**Background**

A builder of pick-and-place machines needs a pneumatic 180-degree angular gripper. Its two fingers grip a workpiece when parallel and swing straight out sideways to release it. The machine can then approach and leave in a straight line, without a second slide to lift the gripper clear.

**Goals**

- Each finger swings from parallel to 90 degrees open. When empty, it closes at least 1 degree past parallel.
- Opened fingers lie wholly behind the gripper's front face.
- Each finger gives 2.28 N m at 0.5 MPa, from closed to 3 degrees open.
- Payload is 0.39 kg, held 30 mm from the pivots. Each finger's grip is at least fifteen times the payload's weight.
- Duty is 60 cycles a minute. Finger tips repeat within 0.2 mm.

**Constraints**

- Volume: 6,000 a year.
- Size: cross-section within 65 x 35 mm, closed length within 145 mm, open span within 150 mm. Mass at most 650 g.
- Supply: filtered, unlubricated air at 0.1 to 0.6 MPa, through two M5 ports on one narrow side. The host has the valve and throttles.
- Ambient: -10 to 60 °C. No routine greasing.
- Existing jaws: 12 mm wide, 35 mm between the parallel mounting faces, two M5 screws 12 mm apart, the first 6 mm from the finger tip.
- Rear mounting: 26 mm spigot, two M6 screws on a 46 x 18 mm diagonal, 4 mm dowel 23 mm from the centre.
- Broad-face mounting: M6 screws 42 mm apart, through bolts 30 mm and threads 60 mm from the rear.
- Plain narrow side: two M6 screws 16 mm apart, 50 mm from the rear.
- Optional position switches are round, 4 mm in diameter.
- The maker is a pneumatics firm with machining, grinding, presswork, moulding and assembly. Its suppliers offer castings, forgings, extrusions, sintered parts, heat treatment, coatings and standard components.

The designer's answer:

## Much moment for three degrees, little for the rest

The payload weighs 0.39 x 9.81 = 3.8 N. The required 2.28 N m gives 2.28 / 0.030 = 76 N at the grip point, twenty times that weight. This moment is needed only near closure. Through the rest of the swing a finger moves just itself and its jaw, so the drive should have a long lever near parallel and a short one in mid swing.

The jaws fix the spacing. With 35 mm between the faces and fingers 10 mm thick, the pivots stand 45 mm apart.

## One piston, two slanted slots

One piston moves a crosshead with two rollers. Each roller runs in a slot in a finger root, on a line 10 mm inboard of the pivot, so the fingers cannot get out of step.

| Choice | Option | At the brief's limits | Result |
|---|---|---|---|
| Drive | Rack and pinions | 2.28 N m / 95.5 N = 24 mm pitch radius, but the pivots are 22.5 mm from the axis | No room for the rack |
| Drive | Slot aimed at the pivot | Roller 14.1 mm away at 45 degrees: lever 14.1² / 10 = 20 mm, 1.9 N m before friction | Too weak |
| Drive | Slot slanted 17 degrees to the axis when parallel | Lever 9 / tan 17° + 10 = 39 mm | Chosen |
| Closing stroke | Push, rollers outboard | 2 x (22.5 + 10 + 3.5) = 72 mm wide | Over 65 mm |
| Closing stroke | Pull, rollers inboard | Loses the rod's area | Chosen |
| Bore | 20 mm, 10 mm rod | 118 N / 2 x 30 mm = 1.8 N m at 3 degrees | Too weak |
| Bore | 32 mm | A 33 mm cap seat leaves 1 mm walls in 35 mm, before the ring groove | Too thin |
| Bore | 25 mm, 10 mm rod | 412 mm² x 0.5 MPa = 206 N closing | Chosen |

With 15 N allowed for seal drag, each finger has (206 - 15) / 2 = 95.5 N. The lever is about 30 mm at 3 degrees, which gives 2.8 N m before friction. With greased friction of 0.1, I estimate 3.2 N m when parallel and the rated 2.28 N m up to 4 degrees open. In mid swing the lever falls to 8.6 mm and the moment to about 0.8 N m.

## The length budget

Stations run from the rear face. The closed piston stops at 10.5. Piston and bumper take 20.5 mm and the stroke 21.1 mm, so the cylinder ends at 52.1. The dividing wall reaches 67.5, the pivots stand at 86 and the finger tips at 131. The stroke carries the rollers from 10.4 mm behind the pivots to 10.7 mm ahead, which turns each finger from -1.8 to 91.7 degrees.

The open fingers' front faces lie at station 91, 16 mm behind the end plate's face at 107. A quarter-round web of 17 mm radius on each root runs 1 mm behind the plate and keeps the nose covered.

## Where the wedge force goes

At 0.6 MPa each finger takes 247 / 2 = 123.5 N from the piston. With the fingers parallel, the slant turns this into 123.5 / sin 17° = 422 N at the roller. On thin work that lets them close 1.6 degrees further it is 123.5 / sin 15.4° = 465 N, so the loads below rise by about a tenth.

- **Cam flank:** a 7 mm roller on a root 5.4 mm thick has a contact pressure of about 900 MPa. Both surfaces must be hard.
- **Slot's rear prong:** it is 6 mm deep where it leaves the hub. 422 x 5.7 / 32 mm³ = 75 MPa. On thin work the roller also bears 1 mm farther out: 465 x 6.7 / 32 mm³ = 97 MPa.
- **Pivot:** roller force and grip add to about 550 N. On a 6 x 10 mm bush that is 9 MPa.
- **Shaft:** 550 x 12.1 / 4 / 20.9 mm³ = 80 MPa.

Cam, needle and pivot have 0.03 mm of play each. A parallel tip is therefore free by 0.045 x 45 / 11.5 = 0.18 mm each way. Grip force takes this up to one side.

## Air past a seated piston

The rear airway opens into the cap's seat, behind the cone that leads the piston seal in. A waist round the cap carries the air to four notches in its rim, whichever way the cap is turned. The front airway opens beside the piston's reduced hub, so it stays clear at full stroke. Vents in the bumper let air under it.

The rod seal's seat is open to the cylinder. The seal goes straight in, and the pressed rod bush then keeps it there.

## Making 6,000 a year

| Piece | Count | Material | Process |
|---|---|---|---|
| Body | 1 | Aluminium 6063-T6 | Grooved extrusion, machined, honed, hard anodised |
| End plate | 1 | Stainless 304 | Blanked, drilled |
| Finger | 2 | Stainless 420 | Investment cast, milled, hardened, ground |
| Pivot shaft | 2 | Stainless 420 | Turned, hardened, centreless ground |
| Joint (crosshead and rod) | 1 | Stainless 420 | Investment cast, turned, milled, hardened, ground |
| Joint roller | 2 | 16MnCr5 | Turned, case-hardened, ground, phosphated |
| Piston | 1 | Aluminium 6061-T6 | Turned |
| Wear ring | 1 | Acetal | Moulded |
| Bumper | 1 | TPU | Moulded |
| Cap | 1 | PBT-GF30 | Moulded; gasket groove turned |
| Label | 2 | PET | Die cut |

The extrusion gives the four switch grooves along the whole body. Anodising closes holes by 0.025 mm, so cylinder, cap seat and dowel slot are cut larger. The cap's gasket groove is turned after moulding, so that no parting line crosses the seal.

Bought parts are the sintered bushes, needle rollers, seals, O-rings, rubber magnet, retaining ring and screws. There are no cables inside. The magnet serves the optional switches, and the host's hose fittings screw into the M5 ports.

## Assembly from both ends

1. Push in the rod seal from the rear, then press in its bush.
2. Fit rollers and needles to the joint and slide it in from the nose.
3. Hook each finger over its roller through the slot's open mouth. Insert its shaft and lock it with one set screw on the port side, two on the other.
4. Screw on the end plate.
5. Insert the dressed piston from the rear and bolt it to the rod.
6. Fit cap, retaining ring and labels.

Every moving joint is greased on the way. To change the piston seal, take out the ring and cap, unbolt the piston and draw it out. The rod seal cannot be changed without pulling its bush.

## Check against the brief

| Target | Verdict |
|---|---|
| 90 degrees open, 1 degree past parallel | Met nominally: 91.7 and 1.8 degrees; production spread open until rod and body lengths have tolerances, then to be tested |
| Open fingers behind front face | Met: arms 16 mm behind, root webs 4 mm |
| 2.28 N m to 3 degrees open | Missed with poor grease; with good grease above it by under a tenth on estimated friction, to be tested |
| 0.39 kg, fifteenfold grip | Met at the rated moment: twentyfold. Missed at 0.1 MPa: (41 - 15) / 2 x 39 / 30 = 17 N, fourfold; fifteenfold needs about 0.4 MPa, which the buyer must confirm as the lowest pressure for carrying the full payload |
| 60 cycles a minute | 21.1 mm at 130 mm/s takes 0.16 s a stroke; endurance to be tested |
| Tip repeats within 0.2 mm | Missed: cam, needle and pivot free an empty tip by 2 x 0.18 = 0.36 mm. Play at rod bush and wear ring lets the rollers shift 0.13 mm sideways, which adds 0.13 x 45 / 11.5 = 0.5 mm, even when gripping. The crosshead needs a side guide, and this guide, cam, needle and pivot may each have only 0.01 mm of play; then to be tested |
| 65 x 35 mm section | Met: 58 x 30 mm |
| 145 mm closed, 150 mm open | Met: 131 and 135 mm |
| 650 g | Met: 560 g |
| 0.1 to 0.6 MPa | To be tested at both ends; at 0.6 MPa the cap-seat wall sees only 0.6 x 13 / 1.6 = 5 MPa, against a yield of about 170 MPa |
| -10 to 60 °C, no greasing | Grease covers -30 to 120 °C; life to be tested |
| Jaws, mountings, ports, switches | Met: jaw faces 12 mm wide, 35 mm apart, M5 at 6 and 18 mm from the tip; rear recess 26 mm, M6 on 46 x 18 mm, dowel slot at 23 mm; broad-face M6 42 mm apart at 30 and 60 mm; side M6 16 mm apart at 50 mm; two M5 ports on one side; switch grooves 4.3 mm. Switching to be tested |

The model does not yet have the change named in the first point below: its slots still slant 17 degrees. These weak spots stay open:

- Grip depends on the grease. With friction of 0.25 and 27 N of seal drag I estimate 2.4 N m when parallel, so the rating would be missed at 3 degrees. As nobody will regrease it, each cam slot must be turned about its pivot before release, from a slant of 17 degrees to 13: the lever at 3 degrees open is then 9.7 / tan 16° + 10 = 44 mm, which gives about 2.6 N m. The rollers then start farther back, so stroke, finger roots and nose must grow into the 14 mm of spare length, and crosshead and loads be worked out again. The roots already pass the rod by only 0.5 mm.
- Mid swing is weak, so the fingers must not push work aside. The buyer has yet to confirm that their path is free.
- The fingers have narrow gaps and no seals, so fine dust can enter. If the buyer's site is dusty, the nose needs wipers.
- The depth of the rod's socket in the piston sets both end angles. When open, 0.1 mm shifts a finger by 0.4 degrees, and the moulded bumper's thickness counts as well. The socket's floor is therefore held to 0.05 mm either way and the bumper to 0.1 mm. Together they can take 0.15 x 4.3 = 0.6 degrees, and play takes 0.2. With a stroke of 20.8 mm a finger would open to 90.4 degrees and could stop at 89.6; with 21.1 mm it still reaches 90.9, which leaves 0.9 degrees for the lengths of rod and body: 0.9 / 4.3 = 0.2 mm in all, which their drawings must hold. The longer stroke for the turned slots must keep this room.

design.py (build123d, millimetres) builds the pieces and their assembly, and ends with product, the parts list, where each made piece names the folder of its shop programs. Its other words: bodies: what moves as one, the first standing still; joins: how the copies of a body hold; joints: a tree, each at 0 in the pose drawn; flexible: thin and springy; stops: copies that meet at the end of a range; loops: pins that close a linkage; order: each copy with the way it comes from, and how far; show: about six seconds of the product at work; stands: false if it is held, hung or bolted down; mounted: what a wall, door or bench holds; along: threaded on before the wire is fixed; part_of: the larger machine; yearly: how many are made in a year; spec: the ratings, loads, sizes and flows of such a product; drives: what moves each axis; tools: tool points with their payload.

FILE: design.py
"""Cam-type 180 degree angular air gripper, 25 mm bore.

Gripper frame: X runs from the rear face toward the fingers, Y across the width
(ports on +Y), Z through the thickness. A station is a distance from the rear face.
"""
from math import acos, atan2, cos, degrees, hypot, radians, sin, sqrt, tan

from build123d import *


# Metric coarse threads (ISO 261) and their holes
PITCH = {4: 0.7, 5: 0.8, 6: 1.0}
LEAD_IN = 0.3
DRILL_POINT = 140

# Body: the extruded section
BODY_LENGTH, BODY_WIDTH, BODY_THICK = 104, 58, 30
BODY_EDGE_R = 0.6
GROOVE_Y, GROOVE_Z = 12, 12  # keyhole grooves for round 4 mm cylinder switches
GROOVE_D, GROOVE_MOUTH, GROOVE_LIP_R = 4.3, 3.2, 0.4
CHANNEL_WIDTH, CHANNEL_DEPTH = 16, 0.4

# Body: half of the hard anodic layer grows outward and closes a hole by its thickness.
# Coated fits are cut larger by so much that they finish in the middle of H9.
ANODISE = 0.025
BORE_ROOM, LOCATOR_ROOM = ANODISE + 0.025, ANODISE + 0.015

# Body: mounting faces
MOUNT_THREAD = 6
MOUNT_Y = 21
BOLT_HOLE_D, BOLT_HOLE_STATION = 6.6, 30  # ISO 273 clearance for M6
FACE_THREAD_STATION, FACE_THREAD_DEPTH = 60, 12
REAR_THREAD_Y, REAR_THREAD_Z, REAR_THREAD_DEPTH = 23, 9, 12
SIDE_THREAD_STATION, SIDE_THREAD_Z, SIDE_THREAD_DEPTH = 50, 8, 10
LOCATOR_WIDTH, LOCATOR_LENGTH, LOCATOR_DEPTH = 4, 5, 4  # 4 H9, 4.015 as coated: takes a 4 mm ISO 2338 dowel
SPOT_Y, SPOT_Z, SPOT_D = 20, -2.5, 1.4

# Body: air ports, M5 x 0.8 to ISO 16030
PORT_THREAD, PORT_THREAD_DEPTH = 5, 5.5
PORTS = {"open": (8, -8), "close": (50, 8)}  # station, Z
AIRWAY_D, AIRWAY_DEPTH = 2, 21.5

# Cylinder
BORE_D = 25  # H9, honed to Ra 0.2 before it is coated
STROKE = 21.1  # opens the fingers to 91.7 degrees: room for the spreads of the rod's socket and the bumper
RECESS_D, RECESS_DEPTH = 26, 1.5  # centring recess, 26 H9, 26.025 as coated
RING_GROOVE_D, RING_GROOVE_WIDTH = 27.2 + BORE_ROOM, 1.3  # DIN 472 groove for a 26 bore
GASKET_MOUTH_D = 26.8 + BORE_ROOM  # a cone on the groove's unloaded flank leads the cap's gasket in
CAP_SEAT_STATION, SEAL_RAMP = 9.8, 30  # the rear airway opens into the cap's seat, behind the cone that leads the piston seal in
PISTON_HOME = 10.5  # station of the piston's rear face, fully closed

PISTON_D, PISTON_LENGTH = 24.4, 19
PISTON_HUB_D, PISTON_HUB_LENGTH = 22.5, 2
WEAR_GROOVE = (22, 1.4, 4.3)  # diameter, start, width
MAGNET_GROOVE = (18, 7, 4.3)
SEAL_GROOVE = (19, 12.7, 2.5)
BOLT_THREAD, BOLT_LENGTH, BOLT_HEAD_D, BOLT_KEY = 6, 16, 10, 5  # ISO 4762
BOLT_POCKET_D, BOLT_POCKET_DEPTH = 11, 7
ROD_SOCKET_FLOOR = 12.5  # within 0.05 either way: it sets both end angles of the fingers
GASKET_CORD, GASKET_GROOVE = 1, (11.6, 14.8, 1.5)
BUMPER_D, BUMPER_THICK, BUMPER_SUNK, BUMPER_GRIP = 20, 2.5, 1, 0.6  # thickness within 0.1 either way: it sets the open angle
VENTS, VENT_WIDTH, VENT_DEPTH = 4, 1.5, 0.5  # air gets under the seated bumper; on both faces, so it fits either way round
WEAR_RING_WIDTH, WEAR_RING_PLAY, WEAR_RING_GAP = 4, 0.2, 1.5
MAGNET_D, MAGNET_WIDTH, MAGNET_GAP = 24, 4, 0.5
PISTON_SEAL_WIDTH, PISTON_SEAL_WAIST = 2.2, 1.7
SEAL_SQUEEZE = 0.25  # at each lip

# Dividing wall. Its stepped seat is open to the cylinder: the seal goes straight in, heel first, and the bush
# is pressed in after it, keeps it there and runs in the cylinder's grease
BORE_END = PISTON_HOME + PISTON_LENGTH + BUMPER_THICK - BUMPER_SUNK + STROKE
ROD_D, ROD_PLAY = 10, 0.04
ROD_BUSH_D, ROD_BUSH_LENGTH, ROD_BUSH_PRESS = 16, 8, 0.035  # ISO 2795, s7 in an H7 seat
ROD_SEAL_D, ROD_SEAL_LENGTH, ROD_SEAL_LIP = 14, 2.8, 0.8
SEAL_SEAT_DEPTH, SEAL_MOUTH_D = 3.6, 14.7
BUSH_END = BORE_END + ROD_BUSH_LENGTH
SEAL_FLOOR = BUSH_END + SEAL_SEAT_DEPTH
ROD_WAY_D = 10.6
BUSH_CHAMFER = 0.3

# Nose
PIVOT_STATION, PIVOT_Y = 86, 22.5
SHAFT_D, SHAFT_LENGTH, SHAFT_PLAY, SHAFT_CHAMFER = 6, 29.6, 0.03, 0.3
SHAFT_GROOVE_D, SHAFT_GROOVE_WIDTH = 4.4, 4.4  # a set screw's seat at each end
SLOT_WIDTH, SLOT_END = 12.1, 79.5
POCKET_END, POCKET_LENGTH, POCKET_R = 67.5, 50, 5.5  # room for the joint and the finger roots
NEEDLE_WAY_DEPTH = 0.5  # a round relief in each flank, behind the end plate, keeps the needles' ends clear
SET_THREAD, SET_LENGTH, SET_KEY, SET_Z = 4, 4, 2, 10.5  # ISO 4026
SET_SCREWS = [(1, -SET_Z), (-1, -SET_Z), (-1, SET_Z)]  # side, Z: one beside the ports, two on the plain side

# End plate
PLATE_THICK, PLATE_INSET, PLATE_CORNER_R, PLATE_EDGE_R = 3, 0.5, 1, 0.4
NOTCH_WIDTH, NOTCH_Y, NOTCH_R = 13, 16, 0.5
PLATE_GROOVE_WIDTH = 4.5
SCREW_THREAD, SCREW_LENGTH, SCREW_Z = 4, 10, 10  # JIS B 1111 countersunk, cross recess
SCREW_HEAD_D, SCREW_SINK_D, SCREW_HOLE_D = 7.6, 8, 4.5
SCREW_THREAD_DEPTH = 9
CROSS_SPAN, CROSS_FOOT, CROSS_DEPTH, CROSS_WING, CROSS_CORE = 4.4, 1.2, 2.3, 0.9, 2.6  # recess No. 2

# Finger: X along it from the pivot, Y toward the other finger
FINGER_LENGTH, FINGER_THICK, FINGER_WIDTH = 45, 10, 12
FINGER_EDGE_R, FINGER_TIP_R, FINGER_ROOT_R = 0.5, 1.2, 1
BOSS_R, BOSS_RAMP = 6, 6.5
SECTOR_R = 17  # the quarter round that shuts the nose at every angle
JAW_THREAD, JAW_FIRST, JAW_PITCH, JAW_SEAT = 5, 6, 12, 22.5
JAW_HOLES = [FINGER_LENGTH - JAW_FIRST, FINGER_LENGTH - JAW_FIRST - JAW_PITCH]
FINGER_BUSH_D, FINGER_BUSH_LENGTH, FINGER_BUSH_PRESS = 9, 10, 0.03  # ISO 2795, s7 in an H7 bore
TONGUE_THICK, TONGUE_HUB_R, TONGUE_BACK, TONGUE_ANGLE = 5.4, 5.8, 3, 75
STEP_R, STEP_ANGLE = 4.4, 112  # the full width ends clear of the joint's fork: round the slot's end, and at this angle on the rim

CAM_OFFSET = 10  # from a pivot to the line on which its roller runs
CAM_SLANT = 17  # of the straight slot against the piston's axis, when the fingers are parallel
CAM_OVERRUN = 0.4  # the slot goes so far past the roller's deepest place
CAM_MOUTH, CAM_FLARE = 15, 0.8  # from here to the rim the rear flank falls away, to lead the roller in
CAM_PLAY = 0.03  # ground after hardening; with the needle's and the pivot's play, a parallel finger's tip is free by 0.18 each way
FINGER_RANGE = [-2, 92]  # the stops of the piston set these; gripping, a finger closes to -1.6 degrees
GRIP_LEAD = 9  # the rollers stand so far behind the pivots when the fingers are parallel
OVERTRAVEL = 1.4  # piston travel from there to the closed stop
ROLLER_D, ROLLER_LENGTH, ROLLER_PLAY, ROLLER_CHAMFER = 7, 6.2, 0.03, 0.3
NEEDLE_D, NEEDLE_LENGTH, NEEDLE_PRESS = 3.5, 11.8, 0.012  # DIN 5402-3
NEEDLE_Y = PIVOT_Y - CAM_OFFSET
HEAD_THICK, HEAD_EYE_R, HEAD_R = 11.8, 3.6, 1
HEAD_BACK, HEAD_ROOT_Y, HEAD_NOSE, HEAD_NOSE_Y = 7, 6, 1.5, 4
FORK_GAP, FORK_FLOOR_R, FORK_FLOOR_X, FORK_FLOOR_Y = 6.4, 20, -3, 4.7
NECK_D, NECK_LENGTH = 9.4, 2
ROD_RAMP, ROD_RAMP_LENGTH = 20, 1.2
ROD_THREAD_DEPTH = 13
PISTON_STATION = PISTON_HOME + OVERTRAVEL
NEEDLE_STATION = PIVOT_STATION - GRIP_LEAD
ROD_REACH = NEEDLE_STATION - PISTON_STATION - ROD_SOCKET_FLOOR  # from the needles to the rod's end

# Cap and retaining ring
RING_THICK, RING_BORE, RING_SHIFT = 1.2, 22.6, 0.6  # DIN 472, 26 x 1.2
RING_LUG_D, RING_EYE_D, RING_EYE_R, RING_OPENING, RING_TURN = 3.6, 2, 11.6, 22, 205
CAP_STATION = RECESS_DEPTH + RING_THICK
CAP_D, CAP_WALL, CAP_FLOAT = 25.8, 2.5, 0.3  # it floats between the ring and the bore's cone
CAP_RIM_BORE, CAP_FILLET, DRAFT = 19, 0.7, 1.5
CAP_CORD, CAP_GROOVE, CAP_GROOVE_R = 1.5, (23.6, 1, 2), 0.5  # turned after moulding, so that no parting line crosses the gasket's seat
CAP_WAIST = (22.8, 4, 2.4)  # takes the air round from the airway, however the cap is turned
CAP_STOP_BORE, CAP_STOP_BEVEL = 22, 1  # the rim ends in a narrow land, the piston's rear stop
CAP_NOTCHES, CAP_NOTCH_WIDTH, CAP_NOTCH_FLOOR = 4, 3, 4.6  # air gets under the seated piston
DIMPLE_D, DIMPLE_DEPTH = 3.4, 0.4

# Label in the channel of each broad face, left blank
LABEL_STATIONS = (53.5, 60)
LABEL_LENGTH, LABEL_WIDTH, LABEL_THICK, LABEL_R = 35, 9.5, 0.1, 0.5

SIDES = (1, -1)
UP = (Align.CENTER, Align.CENTER, Align.MIN)
DOWN = (Align.CENTER, Align.CENTER, Align.MAX)


def polar(radius, angle):
    return Vector(radius * cos(radians(angle)), radius * sin(radians(angle)))


def angle_of(vector):
    return degrees(atan2(vector.Y, vector.X))


# The slot passes through the roller when the fingers are parallel. Its lever there is GRIP_LEAD / tan(CAM_SLANT) + CAM_OFFSET
# = 39 mm, and 32.5 at 2 degrees open. At 0.5 MPa, less 15 N for the seals and with greased friction (0.1), a finger gives
# 3.2 N m when parallel and the rated 2.28 N m up to 4 degrees open; in mid swing, where it only clears the work, 0.8 N m.
CAM_WIDTH = ROLLER_D + CAM_PLAY
CAM_ASIDE = CAM_OFFSET * cos(radians(CAM_SLANT)) - GRIP_LEAD * sin(radians(CAM_SLANT))  # from the pivot to the slot's middle line
CAM_END = sqrt(CAM_OFFSET**2 - CAM_ASIDE**2) - CAM_OVERRUN


def cam_point(along, offset=0):
    """A point of the cam slot, measured outward from abreast of the pivot; offset is toward the front flank."""
    return polar(along, 180 - CAM_SLANT) + polar(CAM_ASIDE + offset, 90 - CAM_SLANT)


def cam_slot(width):
    """It runs out through the rim, so that the finger hooks over its roller."""
    with BuildSketch() as slot:
        SlotCenterPoint(cam_point(SECTOR_R), cam_point(CAM_END), width)
        Polygon(cam_point(CAM_MOUTH, -width / 2), cam_point(SECTOR_R), cam_point(SECTOR_R, -width / 2 - CAM_FLARE), align=None)
    return slot.sketch


def core_d(thread):
    return thread - PITCH[thread]


def core_depth(thread, depth):
    """A blind hole is drilled three pitches deeper than its thread."""
    return depth + 3 * PITCH[thread]


def point_length(diameter):
    return diameter / 2 / tan(radians(DRILL_POINT / 2))


def chamfered_hole(diameter, depth):
    CounterSinkHole(diameter / 2, diameter / 2 + LEAD_IN, depth, counter_sink_angle=90)


def tapped_hole(thread, depth):
    """A blind thread with its lead-in, core hole and drill point, at the present locations."""
    chamfered_hole(thread, depth)
    Hole(core_d(thread) / 2, core_depth(thread, depth))
    with Locations((0, 0, -core_depth(thread, depth))):
        Cone(0, core_d(thread) / 2, point_length(core_d(thread)), align=DOWN, mode=Mode.SUBTRACT)


def facing(x, y, z, normal):
    return Plane((x, y, z), z_dir=normal).location


def groove(diameter, start, width):
    """Cuts an outside groove in a piece that is turned about Z."""
    with BuildSketch(Plane.XZ) as section:
        with Locations((diameter / 2, start)):
            Rectangle(diameter, width, align=Align.MIN)
    revolve(section.sketch, Axis.Z, mode=Mode.SUBTRACT)


def body_section():
    with BuildSketch() as section:
        RectangleRounded(BODY_WIDTH, BODY_THICK, BODY_EDGE_R)
        with GridLocations(2 * GROOVE_Y, 2 * GROOVE_Z, 2, 2):
            Circle(GROOVE_D / 2, mode=Mode.SUBTRACT)
        with GridLocations(2 * GROOVE_Y, BODY_THICK, 2, 2):
            Rectangle(GROOVE_MOUTH, BODY_THICK - 2 * GROOVE_Z, mode=Mode.SUBTRACT)
        lips = [v for v in section.vertices() if abs(abs(abs(v.X) - GROOVE_Y) - GROOVE_MOUTH / 2) < 1e-3]
        fillet(lips, GROOVE_LIP_R)
        with PolarLocations(BODY_THICK / 2, 2, start_angle=90):
            Trapezoid(CHANNEL_WIDTH, CHANNEL_DEPTH, 45, rotation=90, align=(Align.CENTER, Align.MIN), mode=Mode.SUBTRACT)
    return section.sketch


def make_body():
    top, face = BODY_WIDTH / 2, BODY_THICK / 2
    recess, bore, seal_seat = ((size + BORE_ROOM) / 2 for size in (RECESS_D, BORE_D, ROD_SEAL_D))
    ramp, groove_end = tan(radians(SEAL_RAMP)), RECESS_DEPTH + RING_GROOVE_WIDTH
    with BuildPart() as body:
        extrude(Plane.YZ * body_section(), BODY_LENGTH, dir=(1, 0, 0))
        # Cap seat, cylinder, bush seat and rod seal seat share one axis
        with BuildSketch():
            Polygon(
                (0, 0), (POCKET_END, 0), (POCKET_END, ROD_WAY_D / 2), (SEAL_FLOOR, ROD_WAY_D / 2), (SEAL_FLOOR, seal_seat),
                (BUSH_END + (SEAL_MOUTH_D / 2 - seal_seat) / ramp, seal_seat), (BUSH_END, SEAL_MOUTH_D / 2),
                (BUSH_END, ROD_BUSH_D / 2), (BORE_END + LEAD_IN, ROD_BUSH_D / 2), (BORE_END, ROD_BUSH_D / 2 + LEAD_IN),
                (BORE_END, bore), (CAP_SEAT_STATION + (recess - bore) / ramp, bore),
                (CAP_SEAT_STATION, recess), (groove_end + (GASKET_MOUTH_D / 2 - recess) / ramp, recess),
                (groove_end, GASKET_MOUTH_D / 2), (groove_end, recess), (LEAD_IN, recess), (0, recess + LEAD_IN), align=None)
            with Locations((RECESS_DEPTH, 0)):
                Rectangle(RING_GROOVE_WIDTH, RING_GROOVE_D / 2, align=Align.MIN)
        revolve(axis=Axis.X, mode=Mode.SUBTRACT)
        # Finger slot and the pocket behind it
        with BuildSketch(Plane.YZ.offset(SLOT_END)):
            Rectangle(BODY_WIDTH, SLOT_WIDTH)
        extrude(amount=BODY_LENGTH - SLOT_END, mode=Mode.SUBTRACT)
        with BuildSketch(Plane.YZ.offset(POCKET_END)):
            RectangleRounded(POCKET_LENGTH, SLOT_WIDTH, POCKET_R)
        extrude(amount=SLOT_END - POCKET_END, mode=Mode.SUBTRACT)
        chamfer([e for e in body.edges().filter_by(Axis.Y).group_by(Axis.X)[-1] if abs(e.center().Z) < SLOT_WIDTH / 2 + 0.01], LEAD_IN)
        with BuildSketch(Plane.YZ.offset(POCKET_END)):  # the needles' ways; the joint's head is guided beside them
            with GridLocations(2 * NEEDLE_Y, 0, 2, 1):
                SlotOverall(SLOT_WIDTH + 2 * NEEDLE_WAY_DEPTH, 2 * POCKET_R, rotation=90)
        extrude(amount=BODY_LENGTH - POCKET_END, mode=Mode.SUBTRACT)
        with Locations(*[facing(BODY_LENGTH, 0, s * SCREW_Z, (1, 0, 0)) for s in SIDES]):
            tapped_hole(SCREW_THREAD, SCREW_THREAD_DEPTH)
        # Broad faces: pivots, bolt holes and mounting threads
        for side in SIDES:
            with Locations(*[facing(PIVOT_STATION, s * PIVOT_Y, side * face, (0, 0, side)) for s in SIDES]):
                chamfered_hole(SHAFT_D, face)
            with Locations(*[facing(BOLT_HOLE_STATION, s * MOUNT_Y, side * face, (0, 0, side)) for s in SIDES]):
                chamfered_hole(BOLT_HOLE_D, face)
            with Locations(*[facing(FACE_THREAD_STATION, s * MOUNT_Y, side * face, (0, 0, side)) for s in SIDES]):
                chamfered_hole(MOUNT_THREAD, FACE_THREAD_DEPTH)
                Hole(core_d(MOUNT_THREAD) / 2, face)
        # Narrow sides: ports, mounting threads and set screws
        with Locations(*[facing(x, top, z, (0, 1, 0)) for x, z in PORTS.values()]):
            tapped_hole(PORT_THREAD, PORT_THREAD_DEPTH)
            Hole(AIRWAY_D / 2, AIRWAY_DEPTH)
        with Locations(*[facing(SIDE_THREAD_STATION, -top, s * SIDE_THREAD_Z, (0, -1, 0)) for s in SIDES]):
            tapped_hole(MOUNT_THREAD, SIDE_THREAD_DEPTH)
        with Locations(*[facing(PIVOT_STATION, s * top, z, (0, s, 0)) for s, z in SET_SCREWS]):
            chamfered_hole(SET_THREAD, top - PIVOT_Y)
        # Rear face: mounting threads, locating slot and the spot beside it
        with Locations(*[facing(0, s * REAR_THREAD_Y, s * REAR_THREAD_Z, (-1, 0, 0)) for s in SIDES]):
            tapped_hole(MOUNT_THREAD, REAR_THREAD_DEPTH)
        with BuildSketch(Plane.YZ):
            with Locations((REAR_THREAD_Y, 0)):
                SlotOverall(LOCATOR_LENGTH + LOCATOR_ROOM, LOCATOR_WIDTH + LOCATOR_ROOM)
        extrude(amount=LOCATOR_DEPTH, mode=Mode.SUBTRACT)
        chamfer(body.edges(Select.LAST).group_by(Axis.X)[0], LEAD_IN)
        with Locations(facing(0, SPOT_Y, SPOT_Z, (1, 0, 0))):
            Cone(SPOT_D / 2, 0, SPOT_D / 2, align=UP, mode=Mode.SUBTRACT)
    return body.part


def plate_outline():
    with BuildSketch() as outline:
        Rectangle(BODY_WIDTH - 2 * PLATE_INSET, BODY_THICK - 2 * PLATE_INSET)
        fillet(outline.vertices(), PLATE_CORNER_R)
        with GridLocations(BODY_WIDTH, 0, 2, 1):
            Rectangle(BODY_WIDTH - 2 * NOTCH_Y, NOTCH_WIDTH, mode=Mode.SUBTRACT)
        with GridLocations(2 * GROOVE_Y, BODY_THICK, 2, 2):
            SlotCenterToCenter(BODY_THICK - 2 * GROOVE_Z, PLATE_GROOVE_WIDTH, rotation=90, mode=Mode.SUBTRACT)
        corners = [v for v in outline.vertices() if abs(abs(v.Y) - NOTCH_WIDTH / 2) < 1e-3
                   or abs(v.Y) > GROOVE_Z + 1 and abs(v.X) < NOTCH_Y]
        fillet(corners, NOTCH_R)
    return outline.sketch


def make_end_plate():
    with BuildPart() as plate:
        extrude(plate_outline(), PLATE_THICK)
        fillet(plate.edges().group_by(Axis.Z)[-1], PLATE_EDGE_R)  # the die roll faces outward
        with Locations(*[(0, s * SCREW_Z, PLATE_THICK) for s in SIDES]):
            CounterSinkHole(SCREW_HOLE_D / 2, SCREW_SINK_D / 2, PLATE_THICK, counter_sink_angle=90)
    return plate.part


def finger_tongue():
    """The thin part of the root, which runs in the joint's fork"""
    back, front = Vector(-sqrt(SECTOR_R**2 - TONGUE_BACK**2), TONGUE_BACK), polar(SECTOR_R, TONGUE_ANGLE)
    with BuildPart() as tongue:
        with BuildSketch() as outline:
            with BuildLine():
                Polyline(back, (0, -TONGUE_BACK), front)
                RadiusArc(front, back, -SECTOR_R)
            make_face()
            fillet(outline.vertices().sort_by(Axis.X)[0], FINGER_ROOT_R)
        extrude(amount=TONGUE_THICK / 2, both=True)
        fillet([e for f in tongue.faces().filter_by(Plane.XY) for e in f.edges() if e.center().X < -1], FINGER_EDGE_R)
    return tongue.part


def finger_form():
    """The finger before its bore, cam slot and threads are cut."""
    half = FINGER_THICK / 2
    ramp_foot = Vector(BOSS_RAMP, -half)
    ramp_top = polar(BOSS_R, -degrees(atan2(half, BOSS_RAMP) + acos(BOSS_R / ramp_foot.length)))
    web_root = Vector(sqrt(SECTOR_R**2 - half**2), half)
    step_top, end = polar(SECTOR_R, STEP_ANGLE), cam_point(CAM_END)
    step_turn = end + polar(STEP_R, angle_of(step_top - end) - degrees(acos(STEP_R / (step_top - end).length)))
    step_foot = polar(TONGUE_HUB_R, angle_of(end) - degrees(acos((TONGUE_HUB_R**2 + end.length**2 - STEP_R**2) / (2 * TONGUE_HUB_R * end.length))))
    heel, tongue = Vector(-BOSS_R, 0), finger_tongue()
    with BuildPart() as finger:
        # Arm, boss and sector have the full width
        with BuildSketch() as outline:
            with BuildLine():
                Polyline(ramp_top, ramp_foot, (FINGER_LENGTH, -half), (FINGER_LENGTH, half), web_root)
                RadiusArc(web_root, step_top, -SECTOR_R)
                Line(step_top, step_turn)
                RadiusArc(step_turn, step_foot, STEP_R)
                ThreePointArc(step_foot, polar(TONGUE_HUB_R, angle_of(end)), heel)
                RadiusArc(heel, ramp_top, -BOSS_R)
            make_face()
            corners = [outline.vertices().sort_by_distance(p)[0] for p in (ramp_foot, web_root, step_top, step_foot, heel)]
            fillet(corners, FINGER_ROOT_R)
        extrude(amount=FINGER_WIDTH / 2, both=True)
        fillet(finger.edges().filter_by(Axis.Y).group_by(Axis.X)[-1], FINGER_TIP_R)
        seat_edges = finger.edges().filter_by(Axis.Z).group_by(Axis.X)[-1]
        side_edges = [e for f in finger.faces().filter_by(Plane.XY) for e in f.edges() if e.bounding_box().size.X > 1e-3]
        fillet([*seat_edges, *side_edges, *[e for e in finger.edges().filter_by(GeomType.CIRCLE) if e.center().X > FINGER_LENGTH - FINGER_TIP_R]], FINGER_EDGE_R)
        add(tongue)
        level = [e for e in finger.edges() if e.bounding_box().size.Z < 1e-3 and abs(abs(e.center().Z) - TONGUE_THICK / 2) < 1e-3]
        fillet([e for e in level if e.center().X > -SECTOR_R / 2], FINGER_EDGE_R)
    return finger.part


def make_finger():
    form, slot = finger_form(), cam_slot(CAM_WIDTH)
    with BuildPart() as finger:
        add(form)
        extrude(slot, FINGER_WIDTH / 2, both=True, mode=Mode.SUBTRACT)
        with Locations(*[facing(0, 0, s * FINGER_WIDTH / 2, (0, 0, s)) for s in SIDES]):
            chamfered_hole(FINGER_BUSH_D, FINGER_WIDTH / 2)
        with Locations(*[facing(x, s * FINGER_THICK / 2, 0, (0, s, 0)) for x in JAW_HOLES for s in SIDES]):
            chamfered_hole(JAW_THREAD, FINGER_THICK / 2)
    return finger.part


def head_outline():
    """The joint's crosshead, with the needles on X = 0."""
    with BuildSketch() as outline:
        for side in SIDES:
            eye = Vector(0, side * NEEDLE_Y)
            root, nose = Vector(-HEAD_BACK, side * HEAD_ROOT_Y), Vector(-HEAD_NOSE, side * HEAD_NOSE_Y)
            touch = [eye + polar(HEAD_EYE_R, degrees(atan2((p - eye).Y, (p - eye).X) + way * side * acos(HEAD_EYE_R / (p - eye).length)))
                     for p, way in ((root, -1), (nose, 1))]
            with BuildLine():
                Polyline(touch[1], nose, (-HEAD_NOSE, 0), (-HEAD_BACK, 0), root, touch[0])
                ThreePointArc(touch[0], eye + Vector(0, side * HEAD_EYE_R), touch[1])
            make_face()
        fillet([v for v in outline.vertices() if 1 < abs(v.Y) < HEAD_ROOT_Y + 0.01], HEAD_R)
    return outline.sketch


def make_joint():
    rod_r, end = (ROD_D - ROD_PLAY) / 2, -ROD_REACH
    with BuildPart() as joint:
        extrude(head_outline(), HEAD_THICK / 2, both=True)
        with BuildSketch():  # a fork each side takes a roller and a finger's tongue
            with Locations(*[(FORK_FLOOR_X, s * (FORK_FLOOR_Y + FORK_FLOOR_R)) for s in SIDES]):
                Circle(FORK_FLOOR_R)
        extrude(amount=FORK_GAP / 2, both=True, mode=Mode.SUBTRACT)
        with BuildSketch():  # rod, with a ramp for the seal and a relief for the grinding wheel
            Polygon(
                (end, 0), (-HEAD_BACK, 0), (-HEAD_BACK, NECK_D / 2), (-HEAD_BACK - NECK_LENGTH, NECK_D / 2),
                (-HEAD_BACK - NECK_LENGTH, rod_r), (end + ROD_RAMP_LENGTH, rod_r),
                (end, rod_r - ROD_RAMP_LENGTH * tan(radians(ROD_RAMP))), align=None)
        revolve(axis=Axis.X)
        with Locations(facing(end, 0, 0, (-1, 0, 0))):
            tapped_hole(BOLT_THREAD, ROD_THREAD_DEPTH)
        with Locations(*[facing(0, y * NEEDLE_Y, s * HEAD_THICK / 2, (0, 0, s)) for y in SIDES for s in SIDES]):
            chamfered_hole(NEEDLE_D - NEEDLE_PRESS, HEAD_THICK / 2)
    return joint.part


def sleeve(outer, bore, length, edge):
    with BuildPart() as part:
        with BuildSketch():
            Circle(outer / 2)
            Circle(bore / 2, mode=Mode.SUBTRACT)
        extrude(amount=length)
        chamfer(part.edges().filter_by(GeomType.CIRCLE), edge)
    return part.part


def make_rod_bush():
    return sleeve(ROD_BUSH_D + ROD_BUSH_PRESS, ROD_D, ROD_BUSH_LENGTH, BUSH_CHAMFER)


def make_finger_bush():
    return sleeve(FINGER_BUSH_D + FINGER_BUSH_PRESS, SHAFT_D, FINGER_BUSH_LENGTH, BUSH_CHAMFER)


def make_roller():
    return sleeve(ROLLER_D, NEEDLE_D + ROLLER_PLAY, ROLLER_LENGTH, ROLLER_CHAMFER)


def make_bumper():
    with BuildPart() as bumper:
        with BuildSketch():
            Circle(BUMPER_D / 2)
            Circle((ROD_D - BUMPER_GRIP) / 2, mode=Mode.SUBTRACT)
        extrude(amount=BUMPER_THICK)
        for level, start in ((0, 180 / VENTS), (BUMPER_THICK, 0)):
            with BuildSketch(Plane.XY.offset(level)):
                with PolarLocations(BUMPER_D / 3, VENTS, start_angle=start):
                    Rectangle(BUMPER_D / 2, VENT_WIDTH)
            extrude(amount=VENT_DEPTH, both=True, mode=Mode.SUBTRACT)
    return bumper.part


def split_ring(outer, bore, width, gap):
    """A ring that is opened at its gap to go over the piston's lands."""
    with BuildPart() as ring:
        with BuildSketch():
            Circle(outer / 2)
            Circle(bore / 2, mode=Mode.SUBTRACT)
            Rectangle(outer, gap, align=(Align.MIN, Align.CENTER), mode=Mode.SUBTRACT)
        extrude(amount=width)
    return ring.part


def make_magnet():
    return split_ring(MAGNET_D, MAGNET_GROOVE[0], MAGNET_WIDTH, MAGNET_GAP)


def make_wear_ring():
    return split_ring(BORE_D - WEAR_RING_PLAY, WEAR_GROOVE[0], WEAR_RING_WIDTH, WEAR_RING_GAP)


def make_pivot_shaft():
    with BuildPart() as shaft:
        Cylinder((SHAFT_D - SHAFT_PLAY) / 2, SHAFT_LENGTH, align=UP)
        chamfer(shaft.edges().filter_by(GeomType.CIRCLE), SHAFT_CHAMFER)
        for side in SIDES:
            groove(SHAFT_GROOVE_D, (SHAFT_LENGTH - SHAFT_GROOVE_WIDTH) / 2 + side * SET_Z, SHAFT_GROOVE_WIDTH)
    return shaft.part


def make_needle():
    with BuildPart() as needle:
        Cylinder(NEEDLE_D / 2, NEEDLE_LENGTH, align=UP)
        chamfer(needle.edges().filter_by(GeomType.CIRCLE), ROLLER_CHAMFER)
    return needle.part


def make_piston():
    shoulder, seat = PISTON_LENGTH - PISTON_HUB_LENGTH, PISTON_LENGTH - BUMPER_SUNK
    with BuildPart() as piston:
        Cylinder(PISTON_D / 2, shoulder, align=UP)
        chamfer(piston.edges().filter_by(GeomType.CIRCLE), LEAD_IN)
        Cylinder(PISTON_HUB_D / 2, PISTON_LENGTH, align=UP)
        for sizes in (WEAR_GROOVE, MAGNET_GROOVE, SEAL_GROOVE):
            groove(*sizes)
        Hole(BOLT_HOLE_D / 2)
        with Locations(facing(0, 0, 0, (0, 0, -1))):
            chamfered_hole(BOLT_POCKET_D, BOLT_POCKET_DEPTH)
        with Locations((0, 0, PISTON_LENGTH)):
            Hole(BUMPER_D / 2, BUMPER_SUNK)
        with Locations((0, 0, seat)):
            chamfered_hole(ROD_D, seat - ROD_SOCKET_FLOOR)
        diameter, start, width = GASKET_GROOVE
        with Locations((0, 0, start)):
            Cylinder(diameter / 2, width, align=UP, mode=Mode.SUBTRACT)
    return piston.part


def cap_form():
    """The cap before its rim is notched."""
    height, slope = PISTON_HOME - CAP_STATION, tan(radians(SEAL_RAMP))
    ramp = CAP_SEAT_STATION - CAP_STATION + (RECESS_D + BORE_ROOM - CAP_D) / 2 / slope - CAP_FLOAT
    lean = (height - CAP_STOP_BEVEL - CAP_WALL) * tan(radians(DRAFT))
    with BuildPart() as cap:
        with BuildSketch(Plane.XZ) as section:
            Polygon(
                (0, 0), (CAP_D / 2, 0), (CAP_D / 2, ramp), (CAP_D / 2 - (height - ramp) * slope, height), (CAP_STOP_BORE / 2, height),
                (CAP_RIM_BORE / 2 + lean, height - CAP_STOP_BEVEL), (CAP_RIM_BORE / 2, CAP_WALL), (0, CAP_WALL), align=None)
            fillet(section.vertices().sort_by_distance((CAP_RIM_BORE / 2, CAP_WALL))[0], CAP_FILLET)
            for diameter, start, width in (CAP_GROOVE, CAP_WAIST):
                with Locations((diameter / 2, start)):
                    RectangleRounded(diameter, width, CAP_GROOVE_R, align=Align.MIN, mode=Mode.SUBTRACT)
            Polygon(  # the gate lies sunk in a dimple, and is trimmed to its floor
                (0, 0), (DIMPLE_D / 2, 0), (DIMPLE_D / 2 - DIMPLE_DEPTH, DIMPLE_DEPTH), (0, DIMPLE_DEPTH), align=None, mode=Mode.SUBTRACT)
        revolve(axis=Axis.Z)
    return cap.part


def make_cap():
    form = cap_form()
    with BuildPart() as cap:
        add(form)
        for k in range(CAP_NOTCHES):
            with BuildSketch(Plane.XZ.rotated((0, 0, k * 360 / CAP_NOTCHES))) as notch:
                with Locations((0, CAP_NOTCH_FLOOR)):
                    Trapezoid(CAP_NOTCH_WIDTH, PISTON_HOME - CAP_STATION, 90 + 2 * DRAFT, align=(Align.CENTER, Align.MIN))
                fillet(notch.vertices(), CAP_FILLET)
            extrude(amount=CAP_D, mode=Mode.SUBTRACT)
    return cap.part


def make_label():
    with BuildPart() as label:
        with BuildSketch():
            RectangleRounded(LABEL_LENGTH, LABEL_WIDTH, LABEL_R)
        extrude(amount=LABEL_THICK)
    return label.part


def make_retaining_ring():
    with BuildPart() as ring:
        with BuildSketch():
            Circle(RING_GROOVE_D / 2)
            with Locations((RING_SHIFT, 0)):
                Circle(RING_BORE / 2, mode=Mode.SUBTRACT)
            Polygon((0, 0), polar(RING_GROOVE_D, -RING_OPENING), polar(RING_GROOVE_D, RING_OPENING), align=None, mode=Mode.SUBTRACT)
            with Locations(*[polar(RING_EYE_R, s * RING_OPENING) for s in SIDES]):
                Circle(RING_LUG_D / 2)
                Circle(RING_EYE_D / 2, mode=Mode.SUBTRACT)
        extrude(amount=RING_THICK)
    return ring.part


def make_piston_seal():
    """A double-acting seal with a bead round its inner edge, at its free height."""
    inner, outer, bead = SEAL_GROOVE[0] / 2 - SEAL_SQUEEZE, BORE_D / 2 + SEAL_SQUEEZE, PISTON_SEAL_WIDTH
    with BuildPart() as seal:
        with BuildSketch(Plane.XZ):
            with Locations(((inner + outer) / 2, 0)):
                SlotOverall(outer - inner, PISTON_SEAL_WAIST)
            with Locations((inner + bead / 2, 0)):
                Circle(bead / 2)
        revolve(axis=Axis.Z)
    return seal.part


def make_rod_seal():
    """A U-cup with its lips, at their free spread, on Z = 0 toward the pressure."""
    inner, outer, lip, heel = ROD_D / 2, ROD_SEAL_D / 2, ROD_SEAL_LIP, ROD_SEAL_LENGTH
    with BuildPart() as seal:
        with BuildSketch(Plane.XZ):
            Polygon(
                (inner - SEAL_SQUEEZE, 0), (inner - SEAL_SQUEEZE + lip, 0), ((inner + outer) / 2, heel / 2),
                (outer + SEAL_SQUEEZE - lip, 0), (outer + SEAL_SQUEEZE, 0), (outer, heel), (inner, heel), align=None)
        revolve(axis=Axis.Z)
    return seal.part


def o_ring(bore, cord):
    with BuildPart() as ring:
        Torus((bore + cord) / 2, cord / 2)
    return ring.part


def make_cap_gasket():
    return o_ring(RECESS_D - 2 * CAP_CORD, CAP_CORD)


def make_piston_gasket():
    return o_ring(ROD_D, GASKET_CORD)


def make_piston_bolt():
    with BuildPart() as bolt:
        Cylinder(BOLT_HEAD_D / 2, BOLT_THREAD, align=UP)
        Cylinder(BOLT_THREAD / 2, BOLT_LENGTH, align=DOWN)
        rims = bolt.edges().filter_by(GeomType.CIRCLE).sort_by(Axis.Z)
        chamfer([rims[0], rims[-1]], PITCH[BOLT_THREAD] / 2)
        with BuildSketch(Plane.XY.offset(BOLT_THREAD)):
            RegularPolygon(BOLT_KEY / 2, 6, major_radius=False)
        extrude(amount=-0.55 * BOLT_THREAD, mode=Mode.SUBTRACT)
    return bolt.part


def make_set_screw():
    with BuildPart() as screw:
        Cylinder(SET_THREAD / 2, SET_LENGTH, align=DOWN)
        chamfer(screw.edges().sort_by(Axis.Z)[0], 0.7 * PITCH[SET_THREAD])
        with BuildSketch():
            RegularPolygon(SET_KEY / 2, 6, major_radius=False)
        extrude(amount=-SET_LENGTH / 2, mode=Mode.SUBTRACT)
    return screw.part


def make_plate_screw():
    shank, rim, neck = SCREW_THREAD / 2, (SCREW_SINK_D - SCREW_HEAD_D) / 2, (SCREW_SINK_D - SCREW_THREAD) / 2
    point = PITCH[SCREW_THREAD] / 2
    with BuildPart() as screw:
        with BuildSketch(Plane.XZ):
            Polygon(
                (0, 0), (0, -SCREW_LENGTH), (shank - point, -SCREW_LENGTH), (shank, point - SCREW_LENGTH),
                (shank, -neck), (SCREW_HEAD_D / 2, -rim), (SCREW_HEAD_D / 2, 0), align=None)
        revolve(axis=Axis.Z)
        for plane in (Plane.XZ, Plane.YZ):
            with BuildSketch(plane):
                Polygon((-CROSS_SPAN / 2, 0), (-CROSS_FOOT / 2, -CROSS_DEPTH), (CROSS_FOOT / 2, -CROSS_DEPTH), (CROSS_SPAN / 2, 0), align=None)
            extrude(amount=CROSS_WING / 2, both=True, mode=Mode.SUBTRACT)
        Cone(CROSS_FOOT / 3, CROSS_CORE / 2, CROSS_DEPTH, align=DOWN, mode=Mode.SUBTRACT)
    return screw.part


GRIPPER = Plane((0, 0, BODY_WIDTH / 2), x_dir=(-1, 0, 0), z_dir=(0, 1, 0)).location


def placed(x, y=0, z=0, turn=(0, 0, 0)):
    return GRIPPER * Location((x, y, z), turn)


def on_axis(station, y=0, z=0, way=1):
    """Places a piece with its Z toward the fingers (or, with way = -1, toward the rear)."""
    return GRIPPER * Plane((station, y, z), x_dir=(0, 1, 0), z_dir=(way, 0, 0)).location


def middle(sizes):
    return sizes[1] + sizes[2] / 2


def world(x, y=0, z=0):
    return list(placed(x, y, z).position)

if __name__ == "__main__":
    finger, finger_bush, shaft, label = make_finger(), make_finger_bush(), make_pivot_shaft(), make_label()
    roller, needle, set_screw, plate_screw = make_roller(), make_needle(), make_set_screw(), make_plate_screw()
    assembly = Compound(children=[
        GRIPPER * make_body(),  # Body-1
        on_axis(BODY_LENGTH) * make_end_plate(),  # End plate-1
        *[on_axis(BODY_LENGTH + PLATE_THICK, z=s * SCREW_Z) * plate_screw for s in SIDES],  # Plate screw
        placed(PIVOT_STATION, PIVOT_Y, turn=(180, 0, 0)) * finger,  # Finger-1
        placed(PIVOT_STATION, -PIVOT_Y) * finger,  # Finger-2
        *[placed(PIVOT_STATION, s * PIVOT_Y, -FINGER_BUSH_LENGTH / 2) * finger_bush for s in SIDES],  # Finger bush
        *[placed(PIVOT_STATION, s * PIVOT_Y, -SHAFT_LENGTH / 2) * shaft for s in SIDES],  # Pivot shaft
        *[placed(PIVOT_STATION, s * (PIVOT_Y + SHAFT_GROOVE_D / 2 + SET_LENGTH), z, (-90 * s, 0, 0)) * set_screw for s, z in SET_SCREWS],  # Set screw
        placed(NEEDLE_STATION) * make_joint(),  # Joint-1
        *[placed(NEEDLE_STATION, s * NEEDLE_Y, -NEEDLE_LENGTH / 2) * needle for s in SIDES],  # Needle roller
        *[placed(NEEDLE_STATION, s * NEEDLE_Y, -ROLLER_LENGTH / 2) * roller for s in SIDES],  # Joint roller
        on_axis(BORE_END) * make_rod_bush(),  # Rod bush-1
        on_axis(SEAL_FLOOR - ROD_SEAL_LENGTH) * make_rod_seal(),  # Rod seal-1
        on_axis(PISTON_STATION) * make_piston(),  # Piston-1
        on_axis(PISTON_STATION + middle(WEAR_GROOVE) - WEAR_RING_WIDTH / 2) * make_wear_ring(),  # Wear ring-1
        on_axis(PISTON_STATION + middle(MAGNET_GROOVE) - MAGNET_WIDTH / 2) * make_magnet(),  # Magnet-1
        on_axis(PISTON_STATION + middle(SEAL_GROOVE)) * make_piston_seal(),  # Piston seal-1
        on_axis(PISTON_STATION + middle(GASKET_GROOVE)) * make_piston_gasket(),  # Piston gasket-1
        on_axis(PISTON_STATION + PISTON_LENGTH - BUMPER_SUNK) * make_bumper(),  # Bumper-1
        on_axis(PISTON_STATION + BOLT_POCKET_DEPTH, way=-1) * make_piston_bolt(),  # Piston bolt-1
        on_axis(CAP_STATION) * make_cap(),  # Cap-1
        on_axis(CAP_STATION + middle(CAP_GROOVE)) * make_cap_gasket(),  # Cap gasket-1
        on_axis(RECESS_DEPTH) * Rot(0, 0, RING_TURN) * make_retaining_ring(),  # Retaining ring-1
        *[placed(x, z=s * (CHANNEL_DEPTH - BODY_THICK / 2), turn=(90 + 90 * s, 0, 0)) * label for s, x in zip(SIDES, LABEL_STATIONS)],  # Label
    ])

GRIP_POINT = 30  # from the pivot, where the grip is rated
GRIP_MOMENT = 2.28  # N m, rated for each finger at 0.5 MPa where it grips: from closed to 3 degrees open
GRIP_MOST = 130  # N at the grip point, at 0.6 MPa with the fingers parallel
FINGERS = dict(zip(("upper", "lower"), SIDES))
FORWARD, REARWARD = [-1, 0, 0], [1, 0, 0]
# A finger comes off its roller along its slot, then straight out of the nose
UNHOOK = [cam_point(0) - cam_point(5), Vector(40, 0)]

product = {
    "name": "Pneumatic 180 degree angular gripper, 25 mm bore",
    "yearly": 6000,
    "pieces": {
        "Body": {"folder": "body", "material": "aluminium 6063-T6", "finish": "anodised aluminium"},
        "End plate": {"folder": "end_plate", "material": "stainless steel 304", "finish": "stainless steel"},
        "Finger": {"folder": "finger", "material": "stainless steel 420", "finish": "#7d736b steel"},
        "Finger bush": {"bought": "sintered plain bush ISO 2795 6 x 9 x 10, sized and oil-filled", "material": "sintered steel", "finish": "steel"},
        "Pivot shaft": {"folder": "pivot_shaft", "material": "stainless steel 420", "finish": "#85827c steel"},
        "Joint": {"folder": "joint", "material": "stainless steel 420", "finish": "stainless steel",
                  "threads": [{"male": False, "d": BOLT_THREAD, "pitch": PITCH[BOLT_THREAD], "from": [-ROD_REACH, 0, 0], "to": [ROD_THREAD_DEPTH - ROD_REACH, 0, 0]}]},
        "Joint roller": {"folder": "roller", "material": "case-hardening steel 16MnCr5", "finish": "blackened steel"},
        "Rod bush": {"bought": "sintered plain bush ISO 2795 10 x 16 x 8, sized and oil-filled", "material": "sintered steel", "finish": "steel"},
        "Piston": {"folder": "piston", "material": "aluminium 6061-T6", "finish": "aluminium"},  # clear chromate
        "Wear ring": {"folder": "wear_ring", "material": "acetal (POM)", "finish": "white plastic", "flexible": True},
        "Bumper": {"folder": "bumper", "material": "TPU", "finish": "#d9a441 plastic"},
        "Cap": {"folder": "cap", "material": "PBT-GF30", "finish": "#8c867a plastic"},
        "Label": {"folder": "label", "material": "PET", "finish": "#bfbfc2 plastic"},
        "Needle roller": {"bought": "needle roller DIN 5402-3 NRB 3.5 x 11.8, 60 HRC", "material": "bearing steel 100Cr6", "finish": "steel"},
        "Magnet": {"bought": "split rubber magnet ring 24 x 18 x 4, magnetised axially", "material": "rubber", "finish": "#3a2e28 rubber", "grams": 2.9},  # NBR filled with ferrite
        "Piston seal": {"bought": "double-acting pneumatic piston seal 25 x 19 x 2.2 NBR", "material": "rubber NBR", "finish": "black rubber"},
        "Rod seal": {"bought": "pneumatic U-cup rod seal 10 x 14 x 2.8 NBR", "material": "rubber NBR", "finish": "black rubber"},
        "Cap gasket": {"bought": "ORING 23x1.5", "material": "rubber NBR"},
        "Piston gasket": {"bought": "ORING 10x1", "material": "rubber NBR"},
        "Retaining ring": {"bought": "internal retaining ring (circlip) DIN 472 26 x 1.2", "material": "spring steel", "finish": "blackened steel", "flexible": True},
        "Piston bolt": {"bought": "ISO4762 M6x16", "material": "stainless steel 304", "finish": "stainless steel"},
        "Set screw": {"bought": "ISO4026 M4x4", "finish": "blackened steel"},
        "Plate screw": {"bought": "countersunk cross-recess screw JIS B 1111 M4x10, class 8.8", "material": "bolt steel 23MnB4", "finish": "nickel",
                        "threads": [{"male": True, "d": SCREW_THREAD, "pitch": PITCH[SCREW_THREAD], "from": [0, 0, (SCREW_THREAD - SCREW_SINK_D) / 2], "to": [0, 0, -SCREW_LENGTH]}]},
    },
    "bodies": {
        "frame": ["Body-1"],
        "piston": ["Piston-1", "Joint-1", "Needle roller-1", "Needle roller-2", "Wear ring-1", "Magnet-1", "Piston seal-1", "Piston gasket-1", "Bumper-1", "Piston bolt-1"],
        "upper roller": ["Joint roller-1"],
        "lower roller": ["Joint roller-2"],
        "upper finger": ["Finger-1", "Finger bush-1"],
        "lower finger": ["Finger-2", "Finger bush-2"],
    },
    "joins": [
        ["Rod bush-1", "Body-1", "press"],
        ["Finger bush-1", "Finger-1", "press"], ["Finger bush-2", "Finger-2", "press"],
        ["Needle roller-1", "Joint-1", "press"], ["Needle roller-2", "Joint-1", "press"],
        ["Bumper-1", "Joint-1", "press"],  # stretched over the rod, on which it stays captive between piston and wall
        *[[f"Label-{k}", "Body-1", "glue"] for k in (1, 2)],
        # The threads hold (piston bolt 5 N m, plate screws 2.8, set screws 1.2); the glue is a removable thread locker
        ["Piston bolt-1", "Joint-1", "glue"],
        *[[f"Plate screw-{k}", "Body-1", "glue"] for k in (1, 2)],
        *[[f"Set screw-{k}", "Body-1", "glue"] for k in (1, 2, 3)],
    ],
    "joints": [
        {"name": "piston", "type": "slide", "on": "frame", "moves": "piston", "at": world(PISTON_STATION), "axis": FORWARD, "range": [-OVERTRAVEL, STROKE - OVERTRAVEL]},
        {"name": "upper roller", "type": "hinge", "on": "piston", "moves": "upper roller", "at": world(NEEDLE_STATION, NEEDLE_Y), "axis": [0, 1, 0]},
        {"name": "lower roller", "type": "hinge", "on": "piston", "moves": "lower roller", "at": world(NEEDLE_STATION, -NEEDLE_Y), "axis": [0, -1, 0]},
        {"name": "upper finger", "type": "hinge", "on": "frame", "moves": "upper finger", "at": world(PIVOT_STATION, PIVOT_Y), "axis": [0, 1, 0], "range": FINGER_RANGE},
        {"name": "lower finger", "type": "hinge", "on": "frame", "moves": "lower finger", "at": world(PIVOT_STATION, -PIVOT_Y), "axis": [0, -1, 0], "range": FINGER_RANGE},
    ],
    "loops": [  # the slot's front flank opens a finger, its rear flank closes it
        {"between": [f"{name} finger", f"{name} roller"], "type": "slot", "at": world(NEEDLE_STATION, side * NEEDLE_Y), "axis": [0, 1, 0],
         "along": [cos(radians(CAM_SLANT)), 0, -side * sin(radians(CAM_SLANT))]} for name, side in FINGERS.items()
    ],
    "stops": [
        {"joint": "piston", "at": -OVERTRAVEL, "between": ["Piston-1", "Cap-1"]},
        {"joint": "piston", "at": STROKE - OVERTRAVEL, "between": ["Bumper-1", "Body-1"]},
    ],
    # Supply: filtered air at 0.1 to 0.6 MPa from the host's 5/2 valve; nothing in the gripper is electric.
    # The front port closes (412 mm2: 206 N at 0.5 MPa, 247 N at 0.6). The rear port opens (491 mm2: 245 and 295 N);
    # the drive lists the closing forces for both ways
    "drives": [{"joint": "piston", "by": ["Body-1", "Piston-1"], "rated": 206, "peak": 247, "speed": 130}],
    "tools": [{"on": "Finger-1", "at": world(PIVOT_STATION + GRIP_POINT, PIVOT_Y - FINGER_THICK / 2), "payload_kg": 0.39}],
    # Greased for life at the steps marked, with lithium soap grease (NLGI 2, safe for NBR, -30 to 120 C); the air needs no oil
    "order": [
        {"put": ["Body-1"]},
        {"put": ["Rod seal-1"], "from": REARWARD, "travel": 70},  # greased, its cup filled; lips toward the cylinder
        {"put": ["Rod bush-1"], "from": REARWARD, "travel": 65},  # pressed to its shoulder on a sizing mandrel
        {"group": "joint", "steps": [
            {"put": ["Joint-1"]},
            {"put": ["Joint roller-1"], "from": [0, 0, 1], "travel": 10},  # bore packed with grease, ends greased
            {"put": ["Joint roller-2"], "from": [0, 0, -1], "travel": 10},  # likewise
            {"put": ["Needle roller-1", "Needle roller-2"], "from": [0, -1, 0], "travel": 14}]},
        {"put": ["@joint"], "from": FORWARD, "travel": 85},  # rod and forks greased
        # The shoulder of a sizing mandrel sets each bush in the middle of its finger; the room at its ends is filled with grease
        {"group": "upper finger", "steps": [{"put": ["Finger-1"]}, {"put": ["Finger bush-1"], "from": [0, -1, 0], "travel": 14}]},
        {"put": ["@upper finger"], "path": [[-move.X, 0, -move.Y] for move in UNHOOK]},  # cam slot packed with grease, sides greased
        {"put": ["Pivot shaft-1"], "from": [0, -1, 0], "travel": 32},
        {"group": "lower finger", "steps": [{"put": ["Finger-2"]}, {"put": ["Finger bush-2"], "from": [0, -1, 0], "travel": 14}]},
        {"put": ["@lower finger"], "path": [[-move.X, 0, move.Y] for move in UNHOOK]},  # likewise
        {"put": ["Pivot shaft-2"], "from": [0, -1, 0], "travel": 32},
        {"put": ["Set screw-1"], "from": [0, 0, 1], "travel": 6},
        {"put": ["Set screw-2", "Set screw-3"], "from": [0, 0, -1], "travel": 6},
        {"put": ["End plate-1"], "from": FORWARD, "travel": 30},
        {"put": ["Plate screw-1", "Plate screw-2"], "from": FORWARD, "travel": 12},
        {"group": "piston", "steps": [
            {"put": ["Piston-1"]},
            {"put": ["Magnet-1"], "from": REARWARD, "travel": 14},
            {"put": ["Piston seal-1"], "from": FORWARD, "travel": 10},
            {"put": ["Wear ring-1"], "from": REARWARD, "travel": 8},
            {"put": ["Piston gasket-1"], "from": FORWARD, "travel": 6},
            {"put": ["Bumper-1"], "from": FORWARD, "travel": 4}]},
        {"put": ["@piston"], "from": REARWARD, "travel": 36},  # cylinder, seal, wear ring and gasket greased
        {"put": ["Piston bolt-1"], "from": REARWARD, "travel": 36},
        {"group": "cap", "steps": [{"put": ["Cap-1"]}, {"put": ["Cap gasket-1"], "from": FORWARD, "travel": 8}]},
        {"put": ["@cap"], "from": REARWARD, "travel": 12},  # gasket greased
        {"put": ["Retaining ring-1"], "from": REARWARD, "travel": 5},
        {"put": ["Label-1"], "from": [0, -1, 0], "travel": 5},
        {"put": ["Label-2"], "from": [0, 1, 0], "travel": 5},
    ],
    "show": [
        {"move": {"piston": STROKE - OVERTRAVEL}, "seconds": 3, "steady": True},
        {"move": {"piston": -OVERTRAVEL}, "seconds": 3.2, "steady": True},
        {"move": {"piston": 0}, "seconds": 0.4},
    ],
    "stands": False,
    "mounted": ["Body-1"],
    "part_of": "pick-and-place machine",
    "spec": {
        "size": [PIVOT_STATION + FINGER_LENGTH, BODY_THICK, BODY_WIDTH],
        "grams": 560,
        "mates": [["Body-1", "M5"], ["Body-1", "M6"], ["Finger-1", "M5"], ["Finger-2", "M5"]],
        # Each finger has half of the piston's 206 N. The work is what it gives all through its swing; its rated grip stands under loads.
        "work": [{"drive": "piston", "by": "fluid", "out": f"{name} finger", "travel": 91.5, "newtons": 700, "rated": 103} for name in FINGERS],
        "loads": [{"in": "Body-1", "bar": 6}, {"joint": "piston", "newtons": 295},
                  *[{"joint": f"{name} finger", "newton_metres": GRIP_MOMENT} for name in FINGERS],
                  {"on": "Finger-1", "newtons": GRIP_MOST, "way": [0, 0, 1], "at": world(PIVOT_STATION + GRIP_POINT, PIVOT_Y - FINGER_THICK / 2)},
                  {"on": "Finger-2", "newtons": GRIP_MOST, "way": [0, 0, -1], "at": world(PIVOT_STATION + GRIP_POINT, FINGER_THICK / 2 - PIVOT_Y)}],
        "flows": [{"of": "air", "bar": 6, "bore": AIRWAY_D - 0.5, "in": world(x, BODY_WIDTH / 2 - 2, z), "out": world(room, BORE_D / 2 - 3)}
                  for (x, z), room in zip(PORTS.values(), (PISTON_HOME - 1, BORE_END - 2))],
    },
}
